A maker of industrial bartack sewing machines needs a main drive motor: a square-flange servo motor with a built-in encoder, fed and read by the drive already in its control box. The motor starts and stops thousands of times a shift, so it must turn smoothly, place the needle accurately and run cool enough to work all day. It sits among oil mist and lint, bolted to a metal frame that cools it like a 250 x 250 x 6 mm aluminium plate.

There is little room behind the motor, so both leads leave one side and head for the shaft end. The machine needs no holding torque with the power off. The oil seal must be replaceable without opening the motor. This is a mid-priced product: cost matters, but a stopped machine costs the user more.

| Need | Target or limit |
|---|---|
| Output | 400 W; 1.27 N m continuous, 3.8 N m peak |
| Speed | 3000 rpm rated, 5000 rpm maximum |
| Shaft loads | 245 N across at mid-key, 74 N along |
| Encoder | 2500 pulses a turn, with index |
| Drive gives | 310 V DC link; 2.8 A rated, 8.5 A peak; 5 V, 0.15 A for the encoder |
| Mounting | 60 mm square flange; pilot 50 h7 x 3 mm; four 5.5 mm holes on a 70 mm circle, M5 socket screws from behind |
| Shaft | 14 h7, tip 30 mm from the mounting face, 5 mm key |
| Length behind mounting face | 135 mm at most |
| Axis to outermost point of the lead outlets | 45 mm at most |
| Mass | 1.6 kg at most |
| Leads | 200 mm free length at least; power lead takes a 60 N pull |
| Plugs | 2 x 2 and 3 x 5 ways, 4.2 mm pitch |
| Surroundings | 40 °C; IP54, plugs excepted |
| Volume | 20,000 a year |

The designer's answer:

**What the sewing head asks of the motor**

Rated output is 1.27 N m x 314 rad/s = 399 W. The side load acts 26.75 mm ahead of the front bearing's middle, and the bearings stand 82 mm apart. The front one therefore carries 245 x 108.75 / 82 = 325 N and the rear one 80 N. Peak torque must pass through every joint from the key to the flange.

**Decisions**

1. **A 48 mm stack in a 55 mm bore.** The 60 mm square leaves a 2.5 mm aluminium wall round a 55 mm stator. The rotor is 31 mm across in a 32 mm bore, a gap of 0.5 mm. Each tooth has 52 turns of 0.56 mm wire, with four coils in series a phase. At 2.8 A that is 11.4 A/mm², already high. A 36 mm stack would need a third more current for the same torque, so I keep 48 mm. I estimate 1.27 N m at 2.7 A and 3.8 N m at 8.5 A. Copper loss is 3 x 2.7² x 1.83 Ω = 40 W cold, about 55 W hot. At 5000 rpm the back EMF between lines peaks at 0.47/3 x 524 x √6 = 201 V, below the 310 V link.

2. **Twelve teeth, eight poles, two offset magnet rows.** Cogging repeats every 360/24 = 15°. Turning the rear row by 7.5° sets the two rows against each other. Both rotor packs use one lamination, whose guide holes lie 3.75° off a pole, and the rear pack goes on turned over. A magnet weighs 4.5 g and pulls outward with about 17 N at 5000 rpm. That puts only 6 MPa into the 0.15 mm glass wrap.

3. **A toothed star inside a yoke ring.** A one-piece stator would be wound through its slot mouths, but neighbouring coils stand only 0.6 mm apart, which leaves a needle no path. Twelve loose teeth would allow full coils, but the bore would then depend on twelve joints. The star keeps its teeth joined by bridges 0.26 mm thick at the bore. Finished coils slide on from outside, and the yoke closes round them. Its notches carry the torque.

4. **A shrunk housing.** The stator is ground to 55.1 js6 for a 55 JS7 bore, 0.075 to 0.125 mm tight. At 110 °C the aluminium outgrows the steel by 0.054 mm, so at least 0.02 mm remains.

5. **Four body lengths and a pinwheel of screws.** Flange, housing, shield and cap measure 10.5 + 72.5 + 15 + 26 = 124 mm. The housing's last 2 mm are air behind the winding. With 70.5 mm the live bobbin pins would end about 2.7 mm from the rear bearing and 2.9 mm from its hub, less with a long stack. Fixed 220 V mains, with surges of 4 kV, ask for 3 mm of air to earthed metal. The pins keep about 4.3 and 4.9 mm, and a stack 0.8 mm too long still leaves 3.6 mm. The M5 mounting screws take the corners, which are recessed to clear an 8.5 mm head by 0.2 mm. Each side of the square then has two lobes. One takes an M3 x 92 tie screw from the front, the other an M3 x 30 cap screw from behind. The shield's front spigot is 56 mm and the others 54 mm. A 54 mm spigot with a 2 mm wall would have a 25 mm inner radius, and the bobbins reach 25.9 mm.

6. **The front bearing locates the shaft.** A 6202 sits in the flange between a shoulder and a screwed keeper. A 6001 floats in the shield on a 40 N wave washer. The washer alone would not hold a 74 N push, so the keeper is needed. It clamps the outer ring, which stands 0.2 mm proud. The C45 shaft sees 6.55 N m at the front bearing, or 20 MPa in its 15 mm journal; the circlip groove sees 18 MPa before its notch effect. At 3.8 N m the key's flanks carry about 20 MPa. No holding torque is asked for, so there is no brake.

7. **A hollow-shaft encoder on a flexure.** An encoder with its own shaft needs a coupling, and so a longer motor where room is short. The hollow unit slides over the shaft's 6 mm tail. A 0.3 mm stainless flexure stops its body turning but lets it follow run-out. The encoder's hub has spanner flats, so the index can be set to a pole and held while the screw is tightened.

8. **Two outlets in line, with anchored leads.** Moulded covers stand on the shield and the cap. The feedback lead leaves at 48° to climb over the power cover.
   - Power: four silicone wires run unbroken from the winding's board and the earth screw to the plug. A jacket collar and 15.9 mm of adhesive sleeve hold the jacket. A 60 N pull puts 60 / (π x 7.5 x 15.9) = 0.16 MPa on the bond. A second collar bears through the grommet on the cover's jambs.
   - Feedback: 2500 x 5000 / 60 = 208 kHz beside a switched power lead, so the cable has screened twisted pairs.

9. **Oil and lint kept out at each seam.** O-rings of 1 mm cord sit in 0.8 mm grooves at the three body seams. Gaskets and grommets close the outlets. The FKM lip seal is pressed in from the front, so it changes without opening the motor.

**Making, at 20,000 a year**

- Flange, shield and cap: die-cast A380, machined only at seats, faces and holes. The die asks for at least 1° of draft.
- Housing: 6063-T6 extrusion with the screw channels in the profile, then sawn and bored.
- Laminations: stamped M400-50A, 0.5 mm, with bonding varnish. Star bore, yoke rim and rotor bore are ground, because punching can't hold the bridges or the fits.
- Bobbins and outlet covers: moulded PBT-GF30 and PA6-GF30, without slides.
- Shaft: turned, milled, hardened at the seal seat, ground.
- Balance rings: turned brass. Keeper and flexure: stamped. Tie screws: headed and rolled. Gaskets and separators: die-cut. Grommets and boot: moulded. Board: etched and routed.
- Bought: bearings, seal, magnets, encoder, wire, standard screws, plugs, sleeves, collars.

**Assembly and service**

1. Wind the coils on their bobbin ends and liners, push them on the star, and press on the yoke. Add separators and the board with its three phase tails. Varnish, bake and grind.
2. Heat the housing to 180 °C and shrink it over the stator.
3. Press the core packs and rings on the shaft. Glue, wrap and balance. Fit bearings, circlip, flange and keeper.
4. Guide the rotor in from the front.
5. Draw the four tails out through the shield as it closes, then fit the tie screws.
6. Finish the power lead, then its gasket, grommet and cover.
7. Fit and phase the encoder. Plug in its lead and close the cap and its outlet.
8. Press in the seal over a cone, and fit the key.

The cap comes off alone to reach the encoder. A damaged power lead is harder to deal with, since its phase wires end on the winding's board.

**Check against the brief**

| Target | Verdict |
|---|---|
| 400 W, 1.27 and 3.8 N m, within the drive's current | To be tested; estimates 2.7 and 8.5 A leave no peak margin, so it needs a field calculation, and a longer stack if it falls short |
| 3000 and 5000 rpm | Back EMF allows it; inductive drop to be worked out, then tested |
| 245 N and 74 N | Met: 72 MPa in the circlip groove even at a notch factor of 4, where C45 endures over 200; 6202 rating life about 39,000 h at 3000 rpm; circlip and keeper take the push |
| 2500 pulses, index, 5 V at 0.15 A | Met by the bought encoder |
| Smooth turning, needle accuracy | Not shown; cogging and positioning error to be measured |
| Flange, pilot, holes, shaft, key | Sizes met; the M5 heads clear the body by only 0.2 mm but can sit 0.25 mm off centre in their holes, so the recess must be deepened |
| Length 135 mm | Met, 124 mm |
| Outlets 45 mm from axis | Met, 40.2 mm to the covers; the feedback lead is drawn out to about 50 mm, so the buyer must say if the limit includes it |
| Mass 1.6 kg | Met by estimate, 1.415 kg; to be weighed |
| Leads 200 mm, from one side toward the shaft end | Met, about 265 and 226 mm |
| Plugs | Met, 2 x 2 and 3 x 5 ways at 4.2 mm |
| 60 N pull | To be tested |
| Continuous duty at 40 °C | To be tested; winding estimated near 120 °C, class F allows 155 °C; rms torque of the start-stop cycle still to be worked out |
| IP54 | To be tested; the power grommet covers the housing joint by only 0.1 mm and must be longer |
| Seal change from outside | Met |
| Cost | Not costed; quotes at 20,000 a year needed before release |

Weak spots still open:
- There is no thermal switch, so the drive must limit the current; the buyer has yet to confirm that it does.
- The sleeve's adhesive softens beside a hot housing, which is why the jacket also has a collar. That collar must be shown to hold 60 N hot.
- The screened cable needs a 31 mm bend radius when installed.

design.py (build123d, millimetres) builds the pieces and their assembly, and ends with product, the parts list, where each made piece names the folder of its shop programs. Its other words: bodies: what moves as one, the first standing still; joins: how the copies of a body hold; joints: a tree, each at 0 in the pose drawn; after: joints that move first; flexible: thin and springy; cables: drawn only; order: each copy with the way it comes from, and how far; show: about six seconds of the product at work; along: threaded on before the wire is fixed; part_of: the larger machine; in_place: wound, tied or threaded where it sits; yearly: how many are made in a year; spec: the ratings, loads, sizes and flows of such a product; drives: what moves each axis; harnesses: wires and cables with their ends, holds and runs, cut to length; tolerances: datums, sizes and fits that matter, by piece. Part 1 of 2:

FILE: design.py
"""AC servo motor, 60 mm square flange, 400 W: 12 teeth, 8 poles, encoder of 2500 pulses a turn, two flying leads."""

import math

from build123d import *


# Motor frame: z runs back from the mounting face, y is up, and the leads leave on -x.
FRAME = 60
HALF = FRAME / 2
FLANGE_L, HOUSING_L, SHIELD_L, CAP_L = 10.5, 72.5, 15, 26  # the housing keeps the winding's live pins over 3 mm from the rear bearing and its hub
HOUSING_Z = FLANGE_L
SHIELD_Z = HOUSING_Z + HOUSING_L
CAP_Z = SHIELD_Z + SHIELD_L
LOBE, RECESS, STEP_AT = 19.3, 20.3, 25  # the two-step corner recesses clear the heads of M5 mounting screws
LOBE_R, RECESS_R, STEP_R = 2, 3, 1.2
DRAFT, CORE_DRAFT, STOCK = 1, 3, 0.5  # die castings
LEAD_IN, SLIP, PRESS = 0.4, 0.04, 0.03  # chamfer; play and interference on the diameter

# Mounting face: 60 mm servo flange, pilot 50 h7, four holes on PCD 70, shaft 14 h7 with a DIN 6885 key.
EAR_T, EAR_R = 7, 4
PILOT_D, PILOT_H, MOUNT_PCD, MOUNT_D = 50, 3, 70, 5.5
SHAFT_D, SHAFT_OUT = 14, 30
KEY_W, KEY_L, KEYWAY_L, KEYWAY_DEEP, KEYWAY_END = 5, 20, 20.5, 3, 2
KEYWAY_W = KEY_W - 0.02  # P9
TIP_THREAD, TIP_TAP, TIP_DRILL = 5, 10, 14
ROTOR_ANGLE = -35

# Screws
PITCH = {2: 0.4, 2.5: 0.45, 3: 0.5, 5: 0.8}
CLEAR = {2: 2.4, 2.5: 2.9, 3: 3.4}
TIE_AT, CAP_SCREW_AT = (16.3, 26), (-16.3, 26)  # each repeats four times, as a pinwheel
NOTCH_W, NOTCH_DEEP = 7.4, 4
HEAD_D, HEAD_H, SOCKET_AF, SOCKET_DEEP = 5.5, 3, 2.5, 1.6  # ISO 4762, M3
TIE_L, TIE_THREAD_L, TIE_SHANK_D = 92, 14, 2.68  # tightened to 0.7 N m
CAP_SCREW_L, CHANNEL_D, BODY_TAP = 30, 3.6, 9

# Front bearing, seal and keeper
FRONT_BEARING, FRONT_Z = (15, 35, 11), 3.5  # 6202: bore, outside, width
SEAL, SEAL_STOP_D = (15, 25, 5), 22.6  # pressed in from the front, its lip toward the machine's oil
SEAL_Z = SEAL[2] - PILOT_H
FACE_GROOVE, FACE_GROOVE_Z = (16, 22), 0.5
FLANGE_HUB_R, FLANGE_WEB_Z, KEEPER_LUG = 20.5, 3.5, (6.5, 8)
KEEPER_OD, KEEPER_ID, KEEPER_T, KEEPER_PCD, KEEPER_TAP = 50, 32, 1.2, 42, 6
KEEPER_ANGLE = 15  # the screws' heads face the gaps between the coils
KEEPER_Z, KEEPER_NIP = FRONT_Z + FRONT_BEARING[2], 0.2  # the outer ring stands proud of its hub, so that the keeper clamps it
HUB_FACE_Z = KEEPER_Z - KEEPER_NIP
CLIP_T, CLIP_GROOVE_D, CLIP_GROOVE_W = 1, 14.3, 1.1  # DIN 471 15 x 1
CLIP_LUG, CLIP_BACK, CLIP_HOLE, CLIP_GAP = 3.6, 2.2, 1.7, 3.3

# Spigots with their O-ring grooves
SPIGOT_D, SPIGOT_L, SPIGOT_WALL = 54, 3.5, 2
WIDE_SPIGOT_D, WIDE_SPIGOT_WALL = 56, 1.55  # the shield's front spigot stands clear of the coil heads
CORD, GROOVE_W, GROOVE_DEEP, GROOVE_AT = 1, 1.3, 0.8, 1

# Rear shield, measured from its front face
REAR_BEARING, REAR_AT = (12, 28, 8), 4  # 6001
WAVE_OD, WAVE_ID, WAVE_T, WAVE_H, WAVE_INTO = 27.6, 23, 0.3, 1.4, 0.3
WAVE_AT = REAR_AT + REAR_BEARING[2]
SHIELD_WEB, SHIELD_HUB_R, SHIELD_EYE_D = (12.6, 15.5), 16.6, 11
SHIELD_HUB_AT = REAR_AT + 1  # the earthed hub stands back from the winding's live pins
WIRE_HOLE_D, WIRE_HOLE_AT, BUSH_D, BUSH_BORE, BUSH_L = 8.1, 6, 8, 7, 4.5
EARTH_ANGLE, EARTH_AT, BOSS_R, BOSS = 60, 10.5, 20.8, (11, 7.5)
POST_TOP = 18

# Cap
CAP_FLOOR, CAP_DRAFT, CAP_EDGE, CAP_NOTCH = 2, 2, 0.5, 12.8
LEAD_NOTCH_L = 13.5

# Outlet covers: x along the motor, y across, z out of the side face
COVER_L, COVER_W, COVER_R, COVER_WALL = 16.5, 32, 3, 1.4
WING_H, WING_L, RIDGE_H, RIDGE_R, RIDGE_L, RIDGE_BLEND = 4.2, 15, 9.4, 5.6, 3, 4
TUNNEL_R, TUNNEL_H = RIDGE_R - COVER_WALL, RIDGE_H - RIDGE_R
COVER_SCREW_AT, COVER_SEAT, COVER_BORE = (8, 12.2), 1.7, 5.4
COVER_TAP, COVER_DRILL, COVER_STOP_D = 4.2, 5, 5  # blind holes, and the collars that the screws clamp through
POWER_COVER_Z, FEEDBACK_COVER_Z = 79.5, 98.6
GASKET_T, GASKET_SET, SQUEEZE = 1, 0.8, 0.2
MOUTH_W, GROMMET_L = 6.5, 3.6  # two jambs narrow the mouth, and stop grommet and collar
CRIMP_WALL, CRIMP_L, FEEDBACK_CRIMP_AT = 1.1, 2.4, 14.6  # a ring crimped on each lead behind its grommet takes a pull
POWER_D, TAILS_D, SLEEVED_D, FEEDBACK_D, FEEDBACK_SLANT = 7.5, 5.3, 6.2, 6.2, 48
JACKET_WALL = 0.5  # the power lead's jacket is PVC sleeving, 105 C, 600 V, over four unbroken wires
JACKET_CRIMP_D, JACKET_CRIMP_WALL, JACKET_CRIMP_L = 6, 0.8, 5  # a ring crimped on the jacket's end locks it to them

# Stator
SHEET, LAYERS, TEETH = 0.5, 96, 12
STACK, STACK_Z = SHEET * LAYERS, 25.5
STACK_MID = STACK_Z + STACK / 2
STATOR_BORE, TOOTH_W, BRIDGE, BRIDGE_ANGLE = 32, 4.2, 0.3, 8  # the bridges between the teeth are thin, so that they saturate and short little flux
SHOE_R, SHOE_LIP, YOKE_R, TOOTH_R = 16.8, 1, 24.5, 25.3
STATOR_SEAT_D = 55
STATOR_D = STATOR_SEAT_D + 0.1  # shrink fit: the aluminium housing still grips when it is hot
LEAD_ANGLE, CLOCK_NOTCH_D = 240, 2  # where the tails leave the board; the shrinking fixture clocks the stator by a notch there
FILM, FILM_R, FILM_PLAY = 0.18, 0.2, 0.05
LINER_END, LINER_FLAP = 2.5, 3.5  # creepage from copper to core: past the stack's ends, and over each flap
SEPARATOR, SEPARATOR_R = (STACK + 12, 7.8, FILM), 21.3  # length, width, thickness
BOBBIN_WALL, SADDLE_ROOF, CHEEK_W, BOBBIN_DRAFT, STACK_PLAY, COIL_GAP = 0.8, 1, 12, 0.5, 0.8, 0.3
SADDLE_H, TERMINAL_END, CHEEK_END, BOBBIN_END = 3, 5.5, 6.8, 7.5  # heights over the stack's end
TERMINAL_R, TERMINAL_W, TERMINAL_H = 15.1, 6.8, 2.9
PIN_D, PIN_L, PIN_DEEP, PIN_AT = 0.8, 6.3, 2.2, (16.1, 2.1)
PIN_RIB = (0.95, 0.12, 1.2)  # the knurl that bites into the bobbin: span, width, length
# Four coils in series a phase, 1.83 ohm cold. With the magnets at 100 C: 1.27 N m at 2.7 A, 3.8 N m at 8.5 A.
# Rated on a 250 x 250 x 6 aluminium plate in air of 40 C: copper loss 40 W cold and 55 W hot, winding about 120 C, class F.
WIRE_D, TURNS = 0.56, 52
BOARD_T, RING_BOARD_OD, RING_BOARD_ID = 1.6, 50, 29.6
RING_BOARD_Z = STACK_Z + STACK + BOBBIN_END

# Rotor
POLES, SKEW = 8, 7.5
CORE_SEAT_D, CORE_D, RIB_W, RIB_H = 16, 24, 0.8, 0.6
GUIDE_HOLE_D, GUIDE_HOLE_R = 1.5, 9.8
ROTOR_D, WRAP_T, MAGNET_EDGE, MAGNET_ARC = 31, 0.15, 1.3, 40.5
MAGNET_L = (STACK - STACK_PLAY) / 2  # each row lies against its ring, with the play between the rows
BALANCE_D, BALANCE_T = 28.5, 3
BALANCE_BORE = CORE_SEAT_D - PRESS / 2  # tighter than the core: brass grows more than the shaft
COLLAR_D, REAR_COLLAR_D, NECK_D, TAIL_D = 19, 14.5, 10, 6
SEAL_SEAT_Z, NECK_END, TAIL_END, TAIL_TAP = -5, 100, 111.5, 7

# Encoder, a 35 mm hollow-shaft unit, measured from the flexure's rear face
FLEXURE_T, FLEXURE_RING, FLEXURE_BAR, FLEXURE_PAD, FLEXURE_SLOT = 0.3, (6, 9.5), 3.2, 7, 4
FLEXURE_ARM, FLEXURE_KNEE = 0.7, 17
ENCODER_Z = SHIELD_Z + POST_TOP + FLEXURE_T
ENCODER_D, ENCODER_H, ENCODER_FOOT = 35, 16, 1
LUG_R, LUG_D, LUG_TAP = 14.5, 5, 4.8
ENCODER_SOCKET, ENCODER_SOCKET_AT, ENCODER_WINDOW = (12.7, 3.2, 4.4), (11.5, 13), 15  # JST GH, 9 ways
HUB_D, HUB_SEAT, HUB_HEAD_D, HUB_HEAD_H, HUB_FLATS, HUB_SCREW_L = 8, 16.2, 10, 3.2, 8, 12

# Plugs, 4.2 mm pitch: columns, rows, body length, whole length
POWER_PLUG, FEEDBACK_PLUG = (2, 2, 11, 19.6), (5, 3, 14, 23.7)
PLUG_PITCH, PLUG_RIM, SILO, SILO_KEY, CAVITY = 4.2, 0.6, 3.7, 1, 2.8
FEEDBACK_PINS = (3, 4, 5, 6, 11, 12, 13, 14, 15)  # the ways that have a contact: four pairs and the screen
CONTACT_L, CONTACT_BORE, CONTACT_BACK = 15, 1.4, 1.5
BOOT_LAP, BOOT_BACK, BOOT_FUNNEL, BOOT_L, BOOT_WALL, BOOT_NECK = 8, 2, 11, 36, 1.5, (8, 8.5)
BOOT_STRETCH = 1.05  # the cuff grips the plug; its inside is drawn slack and its outside stretched
POWER_POSE = ((98.9, -199.3, 13.5), -69, 44, -12)
FEEDBACK_POSE = ((103.5, -163, 13), -27, 0, 147)
# Shrink sleeves over both ends of the power lead's jacket: a point of the lead, and the sleeve's diameter there
SLEEVE_WALL, SLEEVE_LINING = 0.25, 0.2  # the motor sleeve is lined with adhesive
POWER_CRIMP_D, FEEDBACK_CRIMP_D = TAILS_D + 2 * SLEEVE_WALL - 2 * SQUEEZE, FEEDBACK_D - 2 * SQUEEZE
SLEEVE_IN = [(GROMMET_L + CRIMP_L + LEAD_IN, SLEEVED_D), (GROMMET_L + CRIMP_L, POWER_CRIMP_D), (GROMMET_L, POWER_CRIMP_D),
             (GROMMET_L - LEAD_IN, SLEEVED_D), (0, SLEEVED_D)]  # under the cover it swells at both sides of the collar
MOTOR_SLEEVE = [*[((POWER_COVER_Z + deep, -HALF - GASKET_SET - TUNNEL_H, HALF), d) for deep, d in SLEEVE_IN],
                ((72.5, -35, 29.5), 6.8), ((70.5, -35.3, 29.2), 8.5), ((60, -37.6, 27), 8.5), ((49.7, -40.3, 24.6), 8.3)]
PLUG_SLEEVE = [((81.4, -162.4, 5), 8.3), ((91.6, -179, 5), 8.6), ((92.3, -180.2, 5), 6.6), ((94.8, -185.5, 5.7), 6.8), ((97, -192.5, 8.3), 8.6), ((98.5, -198.2, 12.4), 9.2)]

BASE = (Align.CENTER, Align.CENTER, Align.MIN)
TOP = (Align.CENTER, Align.CENTER, Align.MAX)
MOTOR = Location(Plane((0, 0, HALF), x_dir=(0, 1, 0), z_dir=(1, 0, 0)))


def lean(length, angle):
    return length * math.tan(math.radians(angle))


def polar(radius, angle):
    return radius * math.cos(math.radians(angle)), radius * math.sin(math.radians(angle))


def turned(points, angle):
    c, s = polar(1, angle)
    return [(x * c - y * s, x * s + y * c) for x, y in points]


def around(points, count):
    return [p for k in range(count) for p in turned(points, 360 * k / count)]


def outline(points):
    """A sketch through corners (x, y), or (x, y, radius) where they are rounded."""
    with BuildSketch() as sketch:
        with BuildLine():
            Polyline(*[p[:2] for p in points], close=True)
        make_face()
        for x, y, radius in (p for p in points if len(p) == 3):
            fillet(sketch.vertices().sort_by_distance((x, y, 0))[0], radius)
    return sketch.sketch


def is_corner(sketch, vertex):
    ways = [edge % end for edge in sketch.edges() for end in (0, 1) if (edge @ end - Vector(vertex)).length < 0.001]
    return ways[0].cross(ways[1]).length > 0.01


def spun(points):
    """A solid of revolution about z, through corners (radius, z)."""
    with BuildPart() as solid:
        with BuildSketch(Plane.XZ):
            add(outline(points))
        revolve(axis=Axis.Z)
    return solid.part


def tapped(d, thread, drill=None):
    """A blind tapped hole along +z: the thread at its major diameter, the core hole, the drill's point."""
    core, drill = (d - PITCH[d]) / 2, drill or thread + 3 * PITCH[d]
    return spun([(0, 0), (d / 2, 0), (d / 2, thread), (core, thread), (core, drill), (0, drill + lean(core, 20))])


def ring_groove(d, z):
    return spun([(d / 2 - GROOVE_DEEP, z), (d / 2, z), (d / 2, z + GROOVE_W), (d / 2 - GROOVE_DEEP, z + GROOVE_W)])


def round_spigot(d, z, length):
    """What the lathe takes off to leave a face at z, and on it a chamfered spigot of that (signed) length."""
    way, r = math.copysign(1, length), d / 2
    return spun([(FRAME, z), (r, z), (r, z + length - way * LEAD_IN), (r - 2 * LEAD_IN, z + length + way * LEAD_IN), (FRAME, z + length + way * LEAD_IN)])


def body_section(inset=0):
    """The square section with its four stepped corner recesses."""
    step, middle = RECESS - LOBE, STEP_AT - lean(inset, 45 / 2)
    flank = [(HALF - inset, LOBE - inset), (middle + step / 2, LOBE - inset), (middle - step / 2, RECESS - inset)]
    corner = [*flank, (RECESS - inset, RECESS - inset), *[(y, x) for x, y in reversed(flank)]]
    radii = [LOBE_R - inset, STEP_R + inset, STEP_R - inset]
    return outline([(*p, r) for p, r in zip(around(corner, 4), [*radii, RECESS_R + inset, *reversed(radii)] * 4)])


def drafted_body(start, end, draft):
    """A cast length of the body, narrowing toward its end."""
    with BuildPart() as body:
        for z in (start, end):
            with BuildSketch(Plane.XY.offset(z)):
                add(body_section(lean(z - start, draft)))
        loft(ruled=True)
    return body.part


def drafted_block(length, width, radius, height, draft):
    with BuildPart() as block:
        for z in (0, height):
            with BuildSketch(Plane.XY.offset(z)):
                RectangleRounded(length - 2 * lean(z, draft), width - 2 * lean(z, draft), radius - lean(z, draft))
        loft(ruled=True)
    return block.part


def side_face(z, lift=0):
    """The outlet side at z: x along the motor, z out of the face."""
    return Plane((-HALF - lift, 0, z), x_dir=(0, 0, 1), z_dir=(-1, 0, 0))


TIES, CAP_SCREWS = around([TIE_AT], 4), around([CAP_SCREW_AT], 4)
MOUNTS, KEEPER_SCREWS = around([polar(MOUNT_PCD / 2, 45)], 4), around([polar(KEEPER_PCD / 2, KEEPER_ANGLE)], 3)
POSTS, LUGS, EARTH = around([(0, BOSS_R)], 2), around([(LUG_R, 0)], 2), polar(BOSS_R, EARTH_ANGLE)
COVER_SCREWS = [(COVER_SCREW_AT[0], side * COVER_SCREW_AT[1]) for side in (1, -1)]


def flange_casting():
    pilot, seat, seal = PILOT_D / 2 + STOCK, FRONT_BEARING[1] / 2 - STOCK / 2, SEAL[1] / 2 - STOCK / 2
    spigot, rim, nose, tip = SPIGOT_D / 2 + STOCK, SPIGOT_D / 2 - SPIGOT_WALL, -PILOT_H - STOCK, FLANGE_L + SPIGOT_L
    groove_lean = lean(FACE_GROOVE_Z - nose, 2 * CORE_DRAFT)
    with BuildPart() as casting:
        with BuildSketch(Plane.XY.offset(EAR_T)):
            RectangleRounded(FRAME, FRAME, EAR_R)
        extrude(amount=-EAR_T - STOCK, taper=2 * DRAFT)
        add(drafted_body(EAR_T, FLANGE_L + STOCK, CORE_DRAFT))
        with BuildSketch(Plane.XY.offset(NOTCH_DEEP)):  # notches for the tie screws' heads
            with PolarLocations(0, 4), Locations((TIE_AT[0], TIE_AT[1] + NOTCH_W / 2 + STOCK)):
                RectangleRounded(NOTCH_W, 2 * NOTCH_W, 3)
        extrude(amount=-NOTCH_DEEP - 2 * STOCK, taper=-CORE_DRAFT, mode=Mode.SUBTRACT)
        with BuildSketch():
            Circle(pilot)
        extrude(amount=nose, taper=CORE_DRAFT)
        with BuildSketch(Plane.XY.offset(FLANGE_L)):
            Circle(spigot)
        extrude(amount=SPIGOT_L, taper=CORE_DRAFT)
        add(spun([(0, FLANGE_WEB_Z), (rim - lean(tip - FLANGE_WEB_Z, CORE_DRAFT), FLANGE_WEB_Z, 0.8), (rim, tip), (0, tip)]), mode=Mode.SUBTRACT)
        with BuildSketch(Plane.XY.offset(FLANGE_WEB_Z)):  # bearing hub
            Circle(FLANGE_HUB_R + STOCK)
        extrude(amount=HUB_FACE_Z + STOCK - FLANGE_WEB_Z, taper=CORE_DRAFT)
        with Locations((0, 0, FLANGE_WEB_Z)), PolarLocations(KEEPER_PCD / 2 + 1.5, 3, KEEPER_ANGLE):  # three lugs for the keeper's screws
            add(drafted_block(*KEEPER_LUG, 1.5, HUB_FACE_Z + STOCK - FLANGE_WEB_Z, CORE_DRAFT))
        with Locations(*[(x, y, FLANGE_L + STOCK) for x, y in CAP_SCREWS]):  # the lobes without a screw are cored out
            Cone(CHANNEL_D / 2 - lean(EAR_T, CORE_DRAFT), CHANNEL_D / 2, EAR_T, align=TOP, mode=Mode.SUBTRACT)
        add(spun([(FACE_GROOVE[0], nose), (FACE_GROOVE[0] + groove_lean, FACE_GROOVE_Z, 1), (FACE_GROOVE[1] - groove_lean, FACE_GROOVE_Z, 1), (FACE_GROOVE[1], nose)]), mode=Mode.SUBTRACT)
        add(spun([(0, nose), (seal, nose), (seal - lean(SEAL[2], CORE_DRAFT), SEAL_Z - STOCK), (SEAL_STOP_D / 2 - STOCK, SEAL_Z - STOCK), (SEAL_STOP_D / 2 - STOCK / 2, FRONT_Z + STOCK),
                  (seat - lean(FRONT_BEARING[2], CORE_DRAFT), FRONT_Z + STOCK), (seat, HUB_FACE_Z + STOCK), (0, HUB_FACE_Z + STOCK)]), mode=Mode.SUBTRACT)
    return casting.part


FLANGE_BORE = [(FRONT_BEARING[1] / 2 + LEAD_IN, HUB_FACE_Z), (FRONT_BEARING[1] / 2, HUB_FACE_Z - LEAD_IN), (FRONT_BEARING[1] / 2, FRONT_Z), (SEAL_STOP_D / 2, FRONT_Z)]
SEAL_BORE = [(SEAL[1] / 2 + LEAD_IN, -PILOT_H), (SEAL[1] / 2, 2 * LEAD_IN - PILOT_H), (SEAL[1] / 2, SEAL_Z), (SEAL_STOP_D / 2, SEAL_Z)]


def make_front_flange():
    with BuildPart() as flange:
        add(flange_casting())
        split(bisect_by=Plane.XY.offset(-PILOT_H), keep=Keep.TOP)
        split(bisect_by=Plane.XY.offset(HUB_FACE_Z), keep=Keep.BOTTOM)
        add(round_spigot(PILOT_D, 0, -PILOT_H), mode=Mode.SUBTRACT)
        add(round_spigot(SPIGOT_D - SLIP, FLANGE_L, SPIGOT_L), mode=Mode.SUBTRACT)
        add(ring_groove(SPIGOT_D, FLANGE_L + GROOVE_AT), mode=Mode.SUBTRACT)
        add(spun([(0, HUB_FACE_Z), *FLANGE_BORE, *reversed(SEAL_BORE), (0, -PILOT_H)]), mode=Mode.SUBTRACT)
        with Locations(*MOUNTS):
            Hole(MOUNT_D / 2)
        with Locations(*TIES):
            Hole(CLEAR[3] / 2)
        with Locations(*[Pos(x, y, HUB_FACE_Z) * Rot(180, 0, 0) for x, y in KEEPER_SCREWS]):
            add(tapped(3, KEEPER_TAP), mode=Mode.SUBTRACT)
    return flange.part


HOUSING_BORE = [(WIDE_SPIGOT_D / 2 + LEAD_IN, HOUSING_L), (WIDE_SPIGOT_D / 2, HOUSING_L - 2 * LEAD_IN), (WIDE_SPIGOT_D / 2, HOUSING_L - SPIGOT_L - STOCK),
                (STATOR_SEAT_D / 2, HOUSING_L - SPIGOT_L - STOCK - 1), (STATOR_SEAT_D / 2, STACK_Z - HOUSING_Z),
                (SPIGOT_D / 2, STACK_Z - HOUSING_Z), (SPIGOT_D / 2, 2 * LEAD_IN), (SPIGOT_D / 2 + LEAD_IN, 0)]


def make_housing():
    with BuildPart() as housing:
        with BuildSketch():
            add(body_section())
            with Locations(*TIES):
                Circle(CHANNEL_D / 2, mode=Mode.SUBTRACT)
        extrude(amount=HOUSING_L)
        add(spun([(0, HOUSING_L), *HOUSING_BORE, (0, 0)]), mode=Mode.SUBTRACT)  # the stator stops on the step
    return housing.part


def outlet_pad(start, end):
    """Cast pad that is milled square for an outlet cover."""
    with BuildPart() as pad:
        with BuildSketch(Plane.XY.offset(start)):
            with Locations((-HALF, 0)):
                Rectangle(3 * STOCK, COVER_W + STOCK)
        extrude(amount=end - start, taper=1.5 * DRAFT)
    return pad.part


def shield_casting():
    rim, seat, tail = SPIGOT_D / 2 - SPIGOT_WALL, REAR_BEARING[1] / 2 - STOCK / 2, SHIELD_L + SPIGOT_L
    (front, back), wide = SHIELD_WEB, WIDE_SPIGOT_D / 2 - WIDE_SPIGOT_WALL
    mouth, floor = SHIELD_HUB_AT - STOCK, WAVE_AT + WAVE_H - STOCK
    with BuildPart() as casting:
        add(drafted_body(-STOCK, SHIELD_L + STOCK, DRAFT))
        add(outlet_pad(-STOCK, POWER_COVER_Z + COVER_L - SHIELD_Z))
        for d, z, length in ((WIDE_SPIGOT_D, 0, -SPIGOT_L), (SPIGOT_D, SHIELD_L, SPIGOT_L)):
            with BuildSketch(Plane.XY.offset(z)):
                Circle(d / 2 + STOCK)
            extrude(amount=length, taper=CORE_DRAFT)
        add(spun([(0, -SPIGOT_L), (wide, -SPIGOT_L), (wide - lean(front + SPIGOT_L, CORE_DRAFT), front, 1), (SHIELD_HUB_R + lean(front - mouth, CORE_DRAFT), front, 1),
                  (SHIELD_HUB_R, mouth), (seat, mouth), (seat - lean(floor - mouth, CORE_DRAFT), floor), (SHIELD_EYE_D / 2 - STOCK / 2, floor), (SHIELD_EYE_D / 2 - STOCK, back),
                  (rim - lean(tail - back, 2 * CORE_DRAFT), back, 1), (rim, tail), (0, tail)]), mode=Mode.SUBTRACT)
        with BuildSketch(Plane.XY.offset(front)):  # earth boss
            with PolarLocations(BOSS_R, 1, EARTH_ANGLE):
                RectangleRounded(*BOSS, 1)
        extrude(amount=EARTH_AT - front, taper=2 * CORE_DRAFT)
        with BuildSketch(Plane.XY.offset(back)):  # posts for the encoder's flexure
            with PolarLocations(BOSS_R + 1, 2, 90):
                RectangleRounded(BOSS[1] + STOCK, BOSS[1], 1)
        extrude(amount=POST_TOP - back, taper=2 * CORE_DRAFT)
    return casting.part


SHIELD_BORE = [(REAR_BEARING[1] / 2 + LEAD_IN, SHIELD_HUB_AT), (REAR_BEARING[1] / 2 + 0.01, SHIELD_HUB_AT + LEAD_IN), (REAR_BEARING[1] / 2 + 0.01, WAVE_AT + WAVE_H),
               (SHIELD_EYE_D / 2, WAVE_AT + WAVE_H), (SHIELD_EYE_D / 2, SHIELD_WEB[1])]  # G7: the outer ring slides


def make_rear_shield():
    with BuildPart() as shield:
        add(shield_casting())
        split(bisect_by=side_face(0), keep=Keep.BOTTOM)
        add(round_spigot(WIDE_SPIGOT_D - SLIP, 0, -SPIGOT_L), mode=Mode.SUBTRACT)
        add(round_spigot(SPIGOT_D - SLIP, SHIELD_L, SPIGOT_L), mode=Mode.SUBTRACT)
        add(ring_groove(WIDE_SPIGOT_D, -GROOVE_AT - GROOVE_W), mode=Mode.SUBTRACT)
        add(ring_groove(SPIGOT_D, SHIELD_L + GROOVE_AT), mode=Mode.SUBTRACT)
        Cylinder(SHIELD_HUB_R + 1, SHIELD_HUB_AT, align=BASE, mode=Mode.SUBTRACT)
        add(spun([(0, SHIELD_HUB_AT), *SHIELD_BORE, (0, SHIELD_WEB[1])]), mode=Mode.SUBTRACT)
        with Locations(*[Pos(x, y, SHIELD_L) * Rot(180, 0, 0) for x, y in CAP_SCREWS]):
            add(tapped(3, BODY_TAP), mode=Mode.SUBTRACT)
        with Locations(*TIES):  # a plain lead guides each long screw to its thread
            add(spun([(0, 0), (CLEAR[3] / 2, 0), (CLEAR[3] / 2, SHIELD_L - BODY_TAP), (0, SHIELD_L - BODY_TAP + lean(CLEAR[3] / 2, 20))]), mode=Mode.SUBTRACT)
        with Locations(EARTH, *TIES):
            Hole(3 / 2)
        with Locations(*POSTS):
            Hole(2.5 / 2)
        with Locations(side_face(WIRE_HOLE_AT)):
            Cylinder(WIRE_HOLE_D / 2, 8, align=TOP, mode=Mode.SUBTRACT)
        with Locations(side_face(POWER_COVER_Z - SHIELD_Z)), Locations(*COVER_SCREWS), Locations(Rot(180, 0, 0)):
            add(tapped(2.5, COVER_TAP, COVER_DRILL), mode=Mode.SUBTRACT)
    return shield.part


def lead_notch():
    """The notch in the cap's rim that takes the feedback lead's grommet."""
    slope = lean(LEAD_NOTCH_L, DRAFT)
    with BuildPart() as notch:
        with BuildSketch(side_face(0, 2)):
            add(outline([(-STOCK, -TUNNEL_R), (LEAD_NOTCH_L, slope - TUNNEL_R, 1), (LEAD_NOTCH_L, TUNNEL_R - slope, 1), (-STOCK, TUNNEL_R)]))
        extrude(amount=-8)
    return notch.part


def cap_casting():
    mouth, floor = SPIGOT_D / 2 - STOCK / 2, CAP_L - CAP_FLOOR
    with BuildPart() as casting:
        add(drafted_body(-STOCK, CAP_L, DRAFT))
        chamfer(casting.edges().group_by(Axis.Z)[-1], CAP_EDGE)
        add(outlet_pad(-STOCK, FEEDBACK_COVER_Z + COVER_L - CAP_Z))
        with BuildSketch(Plane.XY.offset(CAP_L - NOTCH_DEEP)):  # notches for the cap screws' heads
            with PolarLocations(0, 4), Locations((-CAP_NOTCH, CAP_SCREW_AT[1] - NOTCH_W / 2)):
                RectangleRounded(2 * NOTCH_W, 2 * NOTCH_W, 3, align=(Align.MAX, Align.MIN))
        extrude(amount=NOTCH_DEEP + STOCK, taper=-CORE_DRAFT, mode=Mode.SUBTRACT)
        add(spun([(0, -STOCK), (mouth, -STOCK), (mouth - lean(floor + STOCK, CAP_DRAFT), floor, 3), (0, floor)]), mode=Mode.SUBTRACT)
        add(lead_notch(), mode=Mode.SUBTRACT)
    return casting.part


CAP_BORE = [(SPIGOT_D / 2 + LEAD_IN, 0), (SPIGOT_D / 2, 2 * LEAD_IN), (SPIGOT_D / 2, SPIGOT_L + STOCK), (SPIGOT_D / 2 - 1, SPIGOT_L + STOCK + 1)]


def make_encoder_cap():
    with BuildPart() as cap:
        add(cap_casting())
        split(bisect_by=Plane.XY, keep=Keep.TOP)
        split(bisect_by=side_face(0), keep=Keep.BOTTOM)
        add(spun([(0, 0), *CAP_BORE, (0, CAP_BORE[-1][1])]), mode=Mode.SUBTRACT)
        with Locations(*CAP_SCREWS):
            Hole(CLEAR[3] / 2)
        with Locations(side_face(FEEDBACK_COVER_Z - CAP_Z)), Locations(*COVER_SCREWS), Locations(Rot(180, 0, 0)):
            add(tapped(2.5, COVER_TAP, COVER_DRILL), mode=Mode.SUBTRACT)
    return cap.part


def cover_side(inset=0):
    """The cover seen from its side: level at the mouth, falling in an arc toward the rear."""
    fall = RIDGE_H - WING_H + STOCK
    radius = ((WING_L - RIDGE_L) ** 2 + fall**2) / (2 * fall)
    with BuildPart() as side:
        with BuildSketch(Plane.XZ):
            with Locations((RIDGE_L, RIDGE_H - radius)):
                Circle(radius - inset)
                Rectangle(radius, 2 * (radius - inset), align=(Align.MAX, Align.CENTER))
            slope = (COVER_L - WING_L) / (WING_H - STOCK)
            add(outline([(-1, -1), (COVER_L - inset + slope, -1), (COVER_L - inset - slope * (RIDGE_H + 1), RIDGE_H + 1), (-1, RIDGE_H + 1)]), mode=Mode.INTERSECT)
        extrude(amount=COVER_W, both=True)
    return side.part


def tunnel(length, grow=0):
    """The arched way for the lead under a cover."""
    r = TUNNEL_R + grow
    with BuildPart() as way:
        with BuildSketch(Plane.YZ):
            with BuildLine():
                y, z = polar(r, DRAFT)
                foot = y + lean(TUNNEL_H + z + GASKET_SET, DRAFT)
                ThreePointArc((y, TUNNEL_H + z), (0, TUNNEL_H + r), (-y, TUNNEL_H + z))
                Polyline((-y, TUNNEL_H + z), (-foot, -GASKET_SET), (foot, -GASKET_SET), (y, TUNNEL_H + z))
            make_face()
        extrude(amount=length)
        if length > GROMMET_L:
            add(cover_side(COVER_WALL - grow - 0.05), mode=Mode.INTERSECT)
    return way.part


TUNNEL_L = LEAD_NOTCH_L + CAP_Z - FEEDBACK_COVER_Z


def cover_core():
    """The hollow under a cover."""
    with BuildPart() as core:
        with BuildSketch():  # cored out round the two screw bosses
            with Locations((COVER_WALL, 0)):
                Rectangle(WING_L - 2 * COVER_WALL + STOCK, COVER_W - 2 * COVER_WALL, align=(Align.MIN, Align.CENTER))
            with Locations(*[(x, y + math.copysign(2, y)) for x, y in COVER_SCREWS]):
                RectangleRounded(COVER_BORE + 2 * COVER_WALL, COVER_BORE + 2 * COVER_WALL + 4, 3, mode=Mode.SUBTRACT)
            RectangleRounded(2 * GROMMET_L, 2 * RIDGE_R, 0.5, mode=Mode.SUBTRACT)  # walls beside the grommet
        extrude(amount=WING_H - COVER_WALL, taper=DRAFT)
        add(tunnel(TUNNEL_L))
        with BuildSketch():  # jambs
            with Locations(*[(0, side * (MOUTH_W + COVER_WALL) / 2) for side in (1, -1)]):
                Rectangle(2 * COVER_WALL, COVER_WALL)
        extrude(amount=RIDGE_H, taper=-DRAFT, mode=Mode.SUBTRACT)
    return core.part


def make_outlet_cover():
    half = COVER_W / 2
    with BuildPart() as cover:
        with BuildSketch(Plane.YZ) as bell:  # two wings and the ridge over the lead
            add(outline([(-half, 0), (half, 0), (half - lean(WING_H, DRAFT), WING_H, 0.8), (lean(WING_H, DRAFT) - half, WING_H, 0.8)]))
            with Locations((0, TUNNEL_H)):
                Circle(RIDGE_R - 0.05)
            Rectangle(COVER_W, RIDGE_H, align=(Align.CENTER, Align.MAX), mode=Mode.SUBTRACT)
            fillet([v for v in bell.vertices() if abs(v.Y - WING_H) < 0.01 and abs(v.X) < RIDGE_R], RIDGE_BLEND)
        extrude(amount=COVER_L + 1)
        add(cover_side(), mode=Mode.INTERSECT)
        with BuildSketch():
            add(outline([(0, -half - 0.1), (COVER_L + 0.1, -half - 0.1, COVER_R), (COVER_L + 0.1, half + 0.1, COVER_R), (0, half + 0.1)]))
        extrude(amount=RIDGE_H + 1, taper=DRAFT, mode=Mode.INTERSECT)
        add(cover_core(), mode=Mode.SUBTRACT)
        with BuildSketch():  # collars stop on the metal and set the gasket's squeeze
            with Locations(*COVER_SCREWS):
                Circle(COVER_STOP_D / 2)
        extrude(amount=-GASKET_SET, taper=CORE_DRAFT)
        with BuildSketch(Plane.XY.offset(COVER_SEAT)):
            with Locations(*COVER_SCREWS):
                Circle(COVER_BORE / 2)
        extrude(amount=RIDGE_H, taper=-DRAFT, mode=Mode.SUBTRACT)
        with Locations(*COVER_SCREWS):
            Hole(CLEAR[2.5] / 2)
    return cover.part


GASKET = [(0, -COVER_W / 2, 0.5), (COVER_L, -COVER_W / 2, COVER_R), (COVER_L, COVER_W / 2, COVER_R), (0, COVER_W / 2, 0.5),
          (0, TUNNEL_R, 0.5), (TUNNEL_L, TUNNEL_R, 0.5), (TUNNEL_L, -TUNNEL_R, 0.5), (0, -TUNNEL_R, 0.5)]
GASKET_HOLE = COVER_STOP_D + SQUEEZE


def make_outlet_gasket():
    with BuildPart() as gasket:
        with BuildSketch():
            add(outline(GASKET))
            with Locations(*COVER_SCREWS):
                Circle(GASKET_HOLE / 2, mode=Mode.SUBTRACT)
        extrude(amount=GASKET_T)
    return gasket.part


BEHIND_JAMBS = Plane.YZ.offset(COVER_WALL - SQUEEZE)


def make_power_grommet():
    with BuildPart() as grommet:
        add(tunnel(GROMMET_L, SQUEEZE))
        split(bisect_by=BEHIND_JAMBS, keep=Keep.TOP)
        with BuildSketch(Plane.YZ):  # it seals on the sleeve
            with Locations((0, TUNNEL_H)):
                Circle(SLEEVED_D / 2 - SQUEEZE)
        extrude(amount=GROMMET_L, mode=Mode.SUBTRACT)
    return grommet.part


def make_lead_collar(bore, wall=CRIMP_WALL, length=CRIMP_L):
    """As crimped."""
    return ring(bore, bore + 2 * wall, length, 0.15)


# The feedback lead leaves its cover at a slant, to climb over the power cover.
SLANT = Plane((0, 0, TUNNEL_H), x_dir=(0, 1, 0), z_dir=(-polar(1, FEEDBACK_SLANT)[0], 0, polar(1, FEEDBACK_SLANT)[1]))


def collar_seat():
    """The nose of the feedback grommet, square to the lead and clear of the shield's spigot."""
    with BuildPart() as nose:
        with Locations(SLANT.offset(-FEEDBACK_CRIMP_AT)):
            Cylinder(FEEDBACK_CRIMP_D / 2 + CRIMP_WALL, FEEDBACK_CRIMP_AT / 2, align=BASE)
        split(bisect_by=Plane.YZ.offset(SPIGOT_L), keep=Keep.TOP)
    return nose.part


def make_feedback_grommet():
    rim, end, half = CAP_Z - FEEDBACK_COVER_Z - SQUEEZE, TUNNEL_L + SQUEEZE, TUNNEL_R + SQUEEZE
    narrow = half - lean(LEAD_NOTCH_L, DRAFT)
    with BuildPart() as grommet:
        add(tunnel(TUNNEL_L, SQUEEZE))
        split(bisect_by=BEHIND_JAMBS, keep=Keep.TOP)
        with BuildSketch(Plane.XY.offset(-GASKET_SET)):  # the foot fills the cap's notch
            add(outline([(rim, -half), (end, -narrow, 1), (end, narrow, 1), (rim, half)]))
        extrude(amount=-4)
        with Locations((0, 0, -HALF - GASKET_SET)):
            Cylinder(SPIGOT_D / 2 - SQUEEZE, 2 * COVER_L, rotation=(0, 90, 0), mode=Mode.SUBTRACT)
        add(collar_seat())
        with Locations(SLANT):
            Cylinder(FEEDBACK_D / 2 - SQUEEZE, 3 * COVER_L, mode=Mode.SUBTRACT)
    return grommet.part


def shaft_steps():
    """Diameter and far end of each step, from the tip."""
    rear = SHIELD_Z + REAR_AT
    return [(SHAFT_D, SEAL_SEAT_Z), (FRONT_BEARING[0] + 0.01, KEEPER_Z), (COLLAR_D, STACK_Z - BALANCE_T), (CORE_SEAT_D + PRESS, STACK_Z + STACK + BALANCE_T + 1),
            (REAR_COLLAR_D, rear), (REAR_BEARING[0] + 0.01, rear + REAR_BEARING[2] + LEAD_IN), (NECK_D, NECK_END), (TAIL_D - 0.01, TAIL_END)]


def shaft_profile():
    """Corners (radius, z) from tip to tail; each step has its lead-in on the end away from the collar."""
    points, start = [], -SHAFT_OUT
    for d, end in shaft_steps():
        r = d / 2
        points += [(r - LEAD_IN, start), (r, start + LEAD_IN), (r, end)] if end < STACK_Z else [(r, start), (r, end - LEAD_IN), (r - LEAD_IN, end)]
        start = end
    return points


KEY_Z = -SHAFT_OUT + KEYWAY_END + KEYWAY_L / 2


def make_shaft():
    with BuildPart() as shaft:
        add(spun([(0, -SHAFT_OUT), *shaft_profile(), (0, TAIL_END)]))
        with BuildSketch(Plane.XY.offset(FRONT_Z)):
            Circle(COLLAR_D / 2)
            Circle(CLIP_GROOVE_D / 2, mode=Mode.SUBTRACT)
        extrude(amount=-CLIP_GROOVE_W, mode=Mode.SUBTRACT)
        with BuildSketch(Plane.YZ.offset(SHAFT_D / 2 - KEYWAY_DEEP)):
            with Locations((0, KEY_Z)):
                SlotOverall(KEYWAY_L, KEYWAY_W, rotation=90)
        extrude(amount=KEY_W, mode=Mode.SUBTRACT)
        with Locations((0, 0, -SHAFT_OUT)):
            add(tapped(TIP_THREAD, TIP_TAP, TIP_DRILL), mode=Mode.SUBTRACT)
            Cone(TIP_THREAD / 2 + LEAD_IN, 0, lean(TIP_THREAD / 2 + LEAD_IN, 60), align=BASE, mode=Mode.SUBTRACT)  # centre
        with Locations(Pos(0, 0, TAIL_END) * Rot(180, 0, 0)):
            add(tapped(3, TAIL_TAP), mode=Mode.SUBTRACT)
            Cone(3 / 2 + LEAD_IN, 0, lean(3 / 2 + LEAD_IN, 60), align=BASE, mode=Mode.SUBTRACT)  # centre
    return shaft.part


def star_corners():
    flank = [polar(STATOR_BORE / 2 + BRIDGE, (BRIDGE_ANGLE - 360 / TEETH) / 2), (SHOE_R, -TOOTH_W / 2 - SHOE_LIP), (SHOE_R, -TOOTH_W / 2), (TOOTH_R + PRESS / 2, -TOOTH_W / 2)]
    return around([*flank, *[(x, -y) for x, y in reversed(flank)]], TEETH)


def make_star_lamination():
    with BuildPart() as star:
        with BuildSketch():
            add(outline(star_corners()))
            Circle(STATOR_BORE / 2, mode=Mode.SUBTRACT)
        extrude(amount=SHEET)
    return star.part


def yoke_corners():
    """A flat for each bobbin, with a notch that keys the tooth."""
    w = TOOTH_W / 2
    return around([(YOKE_R, -lean(YOKE_R, 180 / TEETH)), (YOKE_R, -w), (TOOTH_R, -w), (TOOTH_R, w), (YOKE_R, w)], TEETH)


CLOCK_NOTCH = polar(STATOR_D / 2, LEAD_ANGLE)


def make_yoke_lamination():
    with BuildPart() as yoke:
        with BuildSketch():
            Circle(STATOR_D / 2)
            add(outline(yoke_corners()), mode=Mode.SUBTRACT)
            with Locations(CLOCK_NOTCH):
                Circle(CLOCK_NOTCH_D / 2, mode=Mode.SUBTRACT)
        extrude(amount=SHEET)
    return yoke.part


# Holes for the pins of the stacking jig and the press, half the skew off a pole: the rear pack goes on turned over.
GUIDE_HOLES = around([polar(GUIDE_HOLE_R, SKEW / 2)], 2)


def make_rotor_lamination():
    with BuildPart() as core:
        with BuildSketch():
            Circle(CORE_D / 2)
            with PolarLocations(CORE_D / 2, POLES, 180 / POLES):  # ribs locate the magnets
                RectangleRounded(2 * RIB_H, RIB_W, SHEET / 2)
            Circle(CORE_SEAT_D / 2, mode=Mode.SUBTRACT)
            with Locations(*GUIDE_HOLES):
                Circle(GUIDE_HOLE_D / 2, mode=Mode.SUBTRACT)
        extrude(amount=SHEET)
    return core.part


def slot_half(radius):
    """Half the width that one wound tooth may take at that distance from the axis."""
    return lean(radius, 180 / TEETH) - COIL_GAP


COIL_IN, COIL_OUT = SHOE_R + FILM_PLAY + FILM, YOKE_R - FILM_PLAY - FILM
SADDLE_W, SADDLE_R = TOOTH_W + 2 * FILM_PLAY, SADDLE_H - LINER_END
BARREL = (SADDLE_W + 2 * FILM, STACK + 2 * SADDLE_H)
PINS = [(PIN_AT[0], side * PIN_AT[1]) for side in (-1, 1)]


def saddle_core(foot):
    with BuildPart() as core:
        with BuildSketch(Plane.XY.offset(foot)):
            with Locations(((COIL_IN + COIL_OUT) / 2, 0)):
                RectangleRounded(COIL_OUT - COIL_IN - BOBBIN_WALL, SADDLE_W - 2 * BOBBIN_WALL, LEAD_IN)
        extrude(amount=SADDLE_H - foot - SADDLE_ROOF, taper=DRAFT)
    return core.part


def bobbin_end(foot, outer, outer_width, outer_end):
    """A saddle for the coil's head between two cheeks; z runs from the end of the stack."""
    half, inner = SADDLE_W / 2, COIL_IN - FILM - BOBBIN_WALL
    with BuildPart() as end:
        with BuildSketch(Plane.YZ.offset(inner + FILM)):
            add(outline([(-half, foot), (half, foot), (half, SADDLE_H, SADDLE_R), (-half, SADDLE_H, SADDLE_R)]))
        extrude(amount=outer - inner)
        for x, width, top in ((inner, 2 * slot_half(inner), TERMINAL_END), (outer, outer_width, outer_end)):
            with Locations((x + BOBBIN_WALL / 2, 0, foot)):
                add(drafted_block(BOBBIN_WALL, width, FILM_R, top - foot, BOBBIN_DRAFT))
        add(saddle_core(foot), mode=Mode.SUBTRACT)
    return end.part


def make_bobbin_front():
    """It stands off the stack by the stack's tolerance; its outer cheek passes through the yoke's notch."""
    return bobbin_end(STACK_PLAY, COIL_OUT, TOOTH_W - 4 * FILM_PLAY, CHEEK_END)


def make_bobbin_rear():
    """It sits on the stack; its outer cheek carries the board."""
    with BuildPart() as end:
        add(bobbin_end(0, COIL_OUT + FILM, CHEEK_W, BOBBIN_END))
        with BuildSketch(Plane.XY.offset(TERMINAL_END - TERMINAL_H)):  # terminal block
            with Locations((TERMINAL_R, 0)):
                RectangleRounded(COIL_IN - TERMINAL_R, TERMINAL_W, LEAD_IN, align=(Align.MIN, Align.CENTER))
        extrude(amount=TERMINAL_H, taper=BOBBIN_DRAFT)
        with Locations(*[(x, y, TERMINAL_END) for x, y in PINS]):
            Hole(PIN_D / 2, PIN_DEEP)
    return end.part


def liner_line(out=0):
    """Corners of the liner's inner face, or of one so far outside it: flap, shoe, tooth, yoke, flap."""
    (c, s), tooth = polar(1, 180 / TEETH), BARREL[0] / 2 - out
    shoe, yoke = [(x, slot_half(x) + out / c) for x in (COIL_IN - out, COIL_OUT + out)]
    first, last = [(x + run * c - out * s, slot_half(x) + run * s + out * c) for x, run in ((COIL_IN, LINER_FLAP), (COIL_OUT, -LINER_FLAP))]
    return [first, *[(*p, FILM_R + out) for p in (shoe, (shoe[0], tooth), (yoke[0], tooth), yoke)], last]


def make_slot_liner():
    """Tape round one side of a coil: laid into the winding mandrel, its flaps folded over the last layer."""
    with BuildPart() as liner:
        with BuildSketch():
            add(outline([*liner_line(FILM), *reversed(liner_line())]))
        extrude(amount=STACK / 2 + LINER_END, both=True)
    return liner.part


def make_coil():
    top = STACK / 2 + TERMINAL_END + 0.1
    with BuildPart() as coil:
        for x in (COIL_IN, COIL_OUT):
            build = slot_half(x) - BARREL[0] / 2
            with BuildSketch(Plane.YZ.offset(x)):
                RectangleRounded(BARREL[0] + 2 * build, BARREL[1] + 2 * build, SADDLE_R + build)
        loft(ruled=True)
        with BuildSketch(Plane.YZ):
            RectangleRounded(*BARREL, SADDLE_R)
        extrude(amount=YOKE_R, mode=Mode.SUBTRACT)
        chamfer(coil.faces().filter_by(Axis.X).edges(), WIRE_D / 2)
        with Locations(*[(COIL_IN + WIRE_D, y, top + WIRE_D) for _, y in PINS]):  # start and finish rise to the pins
            Cylinder(WIRE_D / 2, TERMINAL_END - SADDLE_H, align=TOP)
        with BuildSketch(Plane.XY.offset(top)):  # and are wrapped round them
            with Locations(*PINS):
                Circle(PIN_D / 2 + WIRE_D)
                Rectangle(COIL_IN + WIRE_D - PIN_AT[0], 0.9 * WIRE_D, align=(Align.MIN, Align.CENTER))
                Circle(PIN_D / 2, mode=Mode.SUBTRACT)
        extrude(amount=WIRE_D)
    return coil.part


def make_slot_separator():
    with BuildPart() as separator:
        Box(*SEPARATOR, align=BASE)
    return separator.part


def make_bobbin_pin():
    with BuildPart() as pin:
        Cylinder(PIN_D / 2, PIN_L, align=BASE)
        chamfer(pin.edges().filter_by(GeomType.CIRCLE), 0.1)
        with Locations((0, 0, PIN_DEEP / 2)), PolarLocations(0, 2, 45, 180):
            Box(*PIN_RIB)
    return pin.part

PHASE_PADS, PHASE_HOLE, PIN_HOLE = turned([(21.3, y) for y in (-5.7, 0, 5.7)], LEAD_ANGLE), 1.25, 1  # V over its own coil, U and W over the gaps beside it


def make_connection_board():
    with BuildPart() as board:
        with BuildSketch():
            Circle(RING_BOARD_OD / 2)
            Circle(RING_BOARD_ID / 2, mode=Mode.SUBTRACT)
            with Locations(*around(PINS, TEETH)):
                Circle(PIN_HOLE / 2, mode=Mode.SUBTRACT)
            with Locations(*PHASE_PADS):
                Circle(PHASE_HOLE / 2, mode=Mode.SUBTRACT)
        extrude(amount=BOARD_T)
    return board.part


def make_magnet():
    r, half = CORE_D / 2, MAGNET_ARC / 2
    with BuildPart() as magnet:
        with BuildSketch():
            with BuildLine():
                seat = ThreePointArc(polar(r, -half), (r, 0), polar(r, half))
                crown = ThreePointArc(polar(r + MAGNET_EDGE, -half), (ROTOR_D / 2 - WRAP_T, 0), polar(r + MAGNET_EDGE, half))
                Line(seat @ 0, crown @ 0)
                Line(seat @ 1, crown @ 1)
            make_face()
        extrude(amount=MAGNET_L, dir=(0, 0, 1))
    return magnet.part


def ring(bore, outside, length, edge=0):
    with BuildPart() as solid:
        with BuildSketch():
            Circle(outside / 2)
            Circle(bore / 2, mode=Mode.SUBTRACT)
        extrude(amount=length)
        if edge:
            chamfer(solid.edges().filter_by(GeomType.CIRCLE), edge)
    return solid.part


def make_magnet_wrap():
    return ring(ROTOR_D - 2 * WRAP_T, ROTOR_D, STACK)


def make_balance_ring():
    return ring(BALANCE_BORE, BALANCE_D, BALANCE_T, LEAD_IN)


def ball_track(bearing):
    """Radius of the balls' circle, and of one ball."""
    return (bearing[0] + bearing[1]) / 4, 0.15 * (bearing[1] - bearing[0])


def make_inner_ring(bearing):
    track, ball = ball_track(bearing)
    with BuildPart() as inner:
        add(ring(bearing[0], 2 * track - 1.2 * ball, bearing[2], ball / 10))
        with Locations((0, 0, bearing[2] / 2)):
            Torus(track, ball + 0.03, mode=Mode.SUBTRACT)
    return inner.part


def make_outer_ring(bearing):
    """With its balls and both shields."""
    (track, ball), (_, outside, width) = ball_track(bearing), bearing
    with BuildPart() as outer:
        add(ring(2 * track + 1.4 * ball, outside, width, ball / 10))
        with Locations((0, 0, 0.2), (0, 0, width - 0.5)):
            add(ring(2 * track - 1.2 * ball + 0.2, outside - ball, 0.3))
        with Locations((0, 0, width / 2)):
            Torus(track, ball)  # the row of balls
    return outer.part


def make_bearing_keeper():
    with BuildPart() as keeper:
        add(ring(KEEPER_ID, KEEPER_OD, KEEPER_T))
        with Locations(*KEEPER_SCREWS):
            Hole(CLEAR[3] / 2)
    return keeper.part


def make_encoder_body():
    """The fixed part of the bought encoder, with its bearings, read head and line driver inside."""
    y, z = ENCODER_SOCKET_AT
    with BuildPart() as body:
        with Locations((0, 0, ENCODER_FOOT)):
            add(ring(HUB_D + 0.1, ENCODER_D, ENCODER_H - ENCODER_FOOT, LEAD_IN))
        with Locations(*LUGS):  # feet hold it clear of the flexure's arms
            Cylinder(LUG_D / 2, ENCODER_FOOT, align=BASE)
            add(tapped(2, LUG_TAP), mode=Mode.SUBTRACT)
        with Locations((0, y, z)):
            Box(ENCODER_WINDOW, ENCODER_D, 2 * (ENCODER_H - z) + 1, align=(Align.CENTER, Align.MIN, Align.CENTER), mode=Mode.SUBTRACT)
            Box(*ENCODER_SOCKET, align=(Align.CENTER, Align.MAX, Align.CENTER), mode=Mode.SUBTRACT)
    return body.part


def make_encoder_hub():
    """Its turning part: a blind hollow shaft, whose head stands out behind with flats for an 8 mm spanner."""
    with BuildPart() as hub:
        with Locations((0, 0, ENCODER_FOOT)):
            Cylinder(HUB_D / 2, HUB_SEAT - ENCODER_FOOT, align=BASE)
            Cylinder(TAIL_D / 2, TAIL_END - ENCODER_Z - ENCODER_FOOT, align=BASE, mode=Mode.SUBTRACT)
        chamfer(hub.edges().group_by(Axis.Z)[0], 0.3)
        with BuildSketch(Plane.XY.offset(HUB_SEAT)):
            Circle(HUB_HEAD_D / 2)
            Rectangle(HUB_FLATS, 2 * HUB_HEAD_D, mode=Mode.INTERSECT)
            Circle(HEAD_D / 2 + 0.25, mode=Mode.SUBTRACT)
        extrude(amount=HUB_HEAD_H)
        Hole(CLEAR[3] / 2)
    return hub.part


def make_flexure():
    """A slanted bar floats on two pairs of slender arms, one giving in x and one in y: 25 and 55 N/mm across the shaft, 450 N m/rad about it."""
    knee = (LUG_R, FLEXURE_KNEE)
    with BuildPart() as flexure:
        with BuildSketch() as flat:
            Circle(FLEXURE_RING[1])
            SlotCenterPoint((0, 0), knee, FLEXURE_BAR)
            with PolarLocations(0, 2):
                with Locations(knee):
                    Rectangle(LUG_R, FLEXURE_ARM, align=(Align.MAX, Align.CENTER))
                    Rectangle(FLEXURE_ARM, FLEXURE_KNEE, align=(Align.CENTER, Align.MAX))
                with Locations((0, FLEXURE_KNEE - FLEXURE_ARM / 2)):  # pad on the shield's post
                    Rectangle(FLEXURE_PAD, FLEXURE_PAD, align=(Align.CENTER, Align.MIN))
            with Locations(*LUGS):  # pads under the encoder's feet
                Circle(LUG_D / 2)
            fillet([v for v in flat.vertices() if is_corner(flat.sketch, v)], LEAD_IN)
            Circle(FLEXURE_RING[0], mode=Mode.SUBTRACT)
            with Locations(*LUGS):
                Circle(CLEAR[2] / 2, mode=Mode.SUBTRACT)
            with Locations(*POSTS):  # slots, for the last two degrees of the index
                SlotOverall(FLEXURE_SLOT, CLEAR[2.5], mode=Mode.SUBTRACT)
        extrude(amount=FLEXURE_T)
    return flexure.part


def plug_size(plug):
    return [n * PLUG_PITCH + 2 * PLUG_RIM for n in plug[:2]]


def plug_ways(plug):
    return [((c - (plug[0] - 1) / 2) * PLUG_PITCH, (r - (plug[1] - 1) / 2) * PLUG_PITCH) for r in range(plug[1]) for c in range(plug[0])]


def plug_housing(plug):
    body, length = plug[2:]
    with BuildPart() as housing:
        with BuildSketch():
            RectangleRounded(*plug_size(plug), 0.5)
        extrude(amount=body)
        with BuildSketch():
            with Locations(plug_ways(plug)[0], plug_ways(plug)[-1]):  # two bevelled silos key the plug
                RectangleRounded(SILO, SILO, 0.6)
                with Locations(*[(side * SILO / 2, -SILO / 2) for side in (1, -1)]):
                    RegularPolygon(SILO_KEY, 4, mode=Mode.SUBTRACT)
            with Locations(*plug_ways(plug)[1:-1]):
                RectangleRounded(SILO, SILO, 0.6)
        extrude(amount=length)
        with Locations(*plug_ways(plug)):
            Hole(CAVITY / 2)
    return housing.part


def make_power_plug():
    top = plug_size(POWER_PLUG)[1] / 2
    with BuildPart() as plug:
        add(plug_housing(POWER_PLUG))
        with BuildSketch(Plane.YZ):  # rocking latch: thumb pad, pivot, hook
            add(outline([(top + y, z) for y, z in [(0, 7), (1.6, 7), (2.2, 1), (3.4, 1), (2.8, 8), (2.8, 13), (1.4, 14.5), (0.6, 14.5), (0.6, 12.8), (1.6, 12.8), (1.6, 8.5), (0, 8.5)]]))
        extrude(amount=2, both=True)
        with Locations(*[(side * (top - 1), top + 0.7, 0) for side in (-1, 1)]):  # guards beside the thumb pad
            Box(1.2, 1.8, 3, align=BASE)
    return plug.part


def make_feedback_plug():
    top = plug_size(FEEDBACK_PLUG)[1] / 2
    with BuildPart() as plug:
        add(plug_housing(FEEDBACK_PLUG))
        with BuildSketch(Plane.YZ):  # latch
            add(outline([(top + y, z) for y, z in [(0, 12.5), (1.4, 12.5), (1.6, 9), (2.6, 9), (2.4, 18), (1.2, 19.5), (0.5, 19.5), (0.5, 17.8), (1.4, 17.8), (1.4, 14), (0, 14)]]))
        extrude(amount=2, both=True)
    return plug.part


def make_lead_bush():
    return ring(BUSH_BORE, BUSH_D, BUSH_L)


def make_contact():
    return ring(CONTACT_BORE, CAVITY, CONTACT_L)


def boot_form(wall, tip, throat, stretch=1):
    """Neck, funnel and cuff of the boot, standing that far off the plug."""
    wide, high = (size / stretch + 2 * wall - SQUEEZE for size in plug_size(FEEDBACK_PLUG))
    with BuildPart() as form:
        for z, w, h, r in ((-BOOT_L, tip, tip, tip / 2 - 0.05), (-BOOT_FUNNEL - 1.5, throat, throat, throat / 2 - 0.05), (-BOOT_FUNNEL + 0.5, throat + 1.6, throat + 0.6, throat / 2),
                           (-BOOT_BACK - 2.5, wide - 2.4, high - 1, wall + 2), (-BOOT_BACK - 0.5, wide - 0.6, high - 0.3, wall + 1.2), (0, wide, high, wall + 0.5), (BOOT_LAP, wide + SQUEEZE, high + SQUEEZE, wall + 0.5)):
            with BuildSketch(Plane.XY.offset(z)):
                RectangleRounded(w, h, r)
        loft(ruled=True)
    return form.part


def boot_room():
    return boot_form(0, FEEDBACK_D, FEEDBACK_D + 0.5, BOOT_STRETCH)


def make_boot():
    with BuildPart() as boot:
        add(boot_form(BOOT_WALL, *BOOT_NECK))
        add(boot_room(), mode=Mode.SUBTRACT)
    return boot.part


def make_sleeve(stations, lining=0):
    """As shrunk; under the collar the lining is pressed in between the wires."""
    points = [Vector(point) - Vector(stations[0][0]) for point, _ in stations]
    with BuildPart() as sleeve:
        for wall, mode in ((0, Mode.ADD), (SLEEVE_WALL + lining, Mode.SUBTRACT)):
            for k, (_, d) in enumerate(stations):
                along = points[min(k + 1, len(points) - 1)] - points[max(k - 1, 0)]
                with BuildSketch(Plane(points[k], x_dir=along.cross(Vector(0, 0, 1)), z_dir=along)):
                    Circle(max(d / 2 - wall, TAILS_D / 2 - SQUEEZE))
            loft(ruled=True, mode=mode)
    return sleeve.part


def socket_screw(length, shank):
    with BuildPart() as screw:
        add(spun([(0, -length), (1.15, -length), (1.5, 0.35 - length), *shank, (HEAD_D / 2, 0), (HEAD_D / 2, HEAD_H - 0.2), (HEAD_D / 2 - 0.2, HEAD_H), (0, HEAD_H)]))
        with BuildSketch(Plane.XY.offset(HEAD_H)):
            RegularPolygon(SOCKET_AF / 2, 6, major_radius=False)
        extrude(amount=-SOCKET_DEEP, mode=Mode.SUBTRACT)
    return screw.part


def make_socket_screw(length):
    """ISO 4762, M3."""
    return socket_screw(length, [(1.5, 0)])


def make_tie_screw():
    """M3, rolled on the end of a shank of pitch diameter."""
    return socket_screw(TIE_L, [(1.5, TIE_THREAD_L - TIE_L), (TIE_SHANK_D / 2, TIE_THREAD_L - TIE_L), (TIE_SHANK_D / 2, 0)])


def make_button_screw(length):
    """ISO 7380, M3."""
    with BuildPart() as screw:
        add(spun([(0, -length), (1.15, -length), (1.5, 0.35 - length), (1.5, 0), (2.85, 0), (2.85, 0.3), (1.7, 1.65, 1.2), (0, 1.65)]))
        with BuildSketch(Plane.XY.offset(1.65)):
            RegularPolygon(1, 6, major_radius=False)
        extrude(amount=-1, mode=Mode.SUBTRACT)
    return screw.part


def make_pan_screw(d, length):
    """ISO 7045, with a cross recess."""
    head, high = {2: (4, 1.6), 2.5: (5, 2.1), 3: (5.6, 2.4)}[d]
    with BuildPart() as screw:
        add(spun([(0, -length), (0.38 * d, -length), (d / 2, 0.12 * d - length), (d / 2, 0), (head / 2, 0), (head / 2, high, high / 2), (0, high)]))
        for plane in (Plane.XZ, Plane.YZ):
            with BuildSketch(plane):
                add(outline([(-0.55 * d, high), (-0.2 * d, high / 3), (0.2 * d, high / 3), (0.55 * d, high)]))
            extrude(amount=d / 8, both=True, mode=Mode.SUBTRACT)
    return screw.part


LOCK_WASHER, LUG_T = (3.2, 6, 0.4), 0.8  # DIN 6798 A, M3


def make_lock_washer():
    with BuildPart() as washer:
        add(ring(*LOCK_WASHER))
        with PolarLocations(LOCK_WASHER[1] / 2, 9):
            Box(1.4, 0.4, 2, mode=Mode.SUBTRACT)
    return washer.part


def make_key():
    with BuildPart() as key:
        with BuildSketch():
            SlotOverall(KEY_L, KEY_W)
        extrude(amount=KEY_W)
        chamfer(key.edges().filter_by(Plane.XY), 0.3)
    return key.part


def make_o_ring(spigot):
    with BuildPart() as o_ring:
        Torus(spigot / 2 - GROOVE_DEEP / 2, CORD / 2)
    return o_ring.part
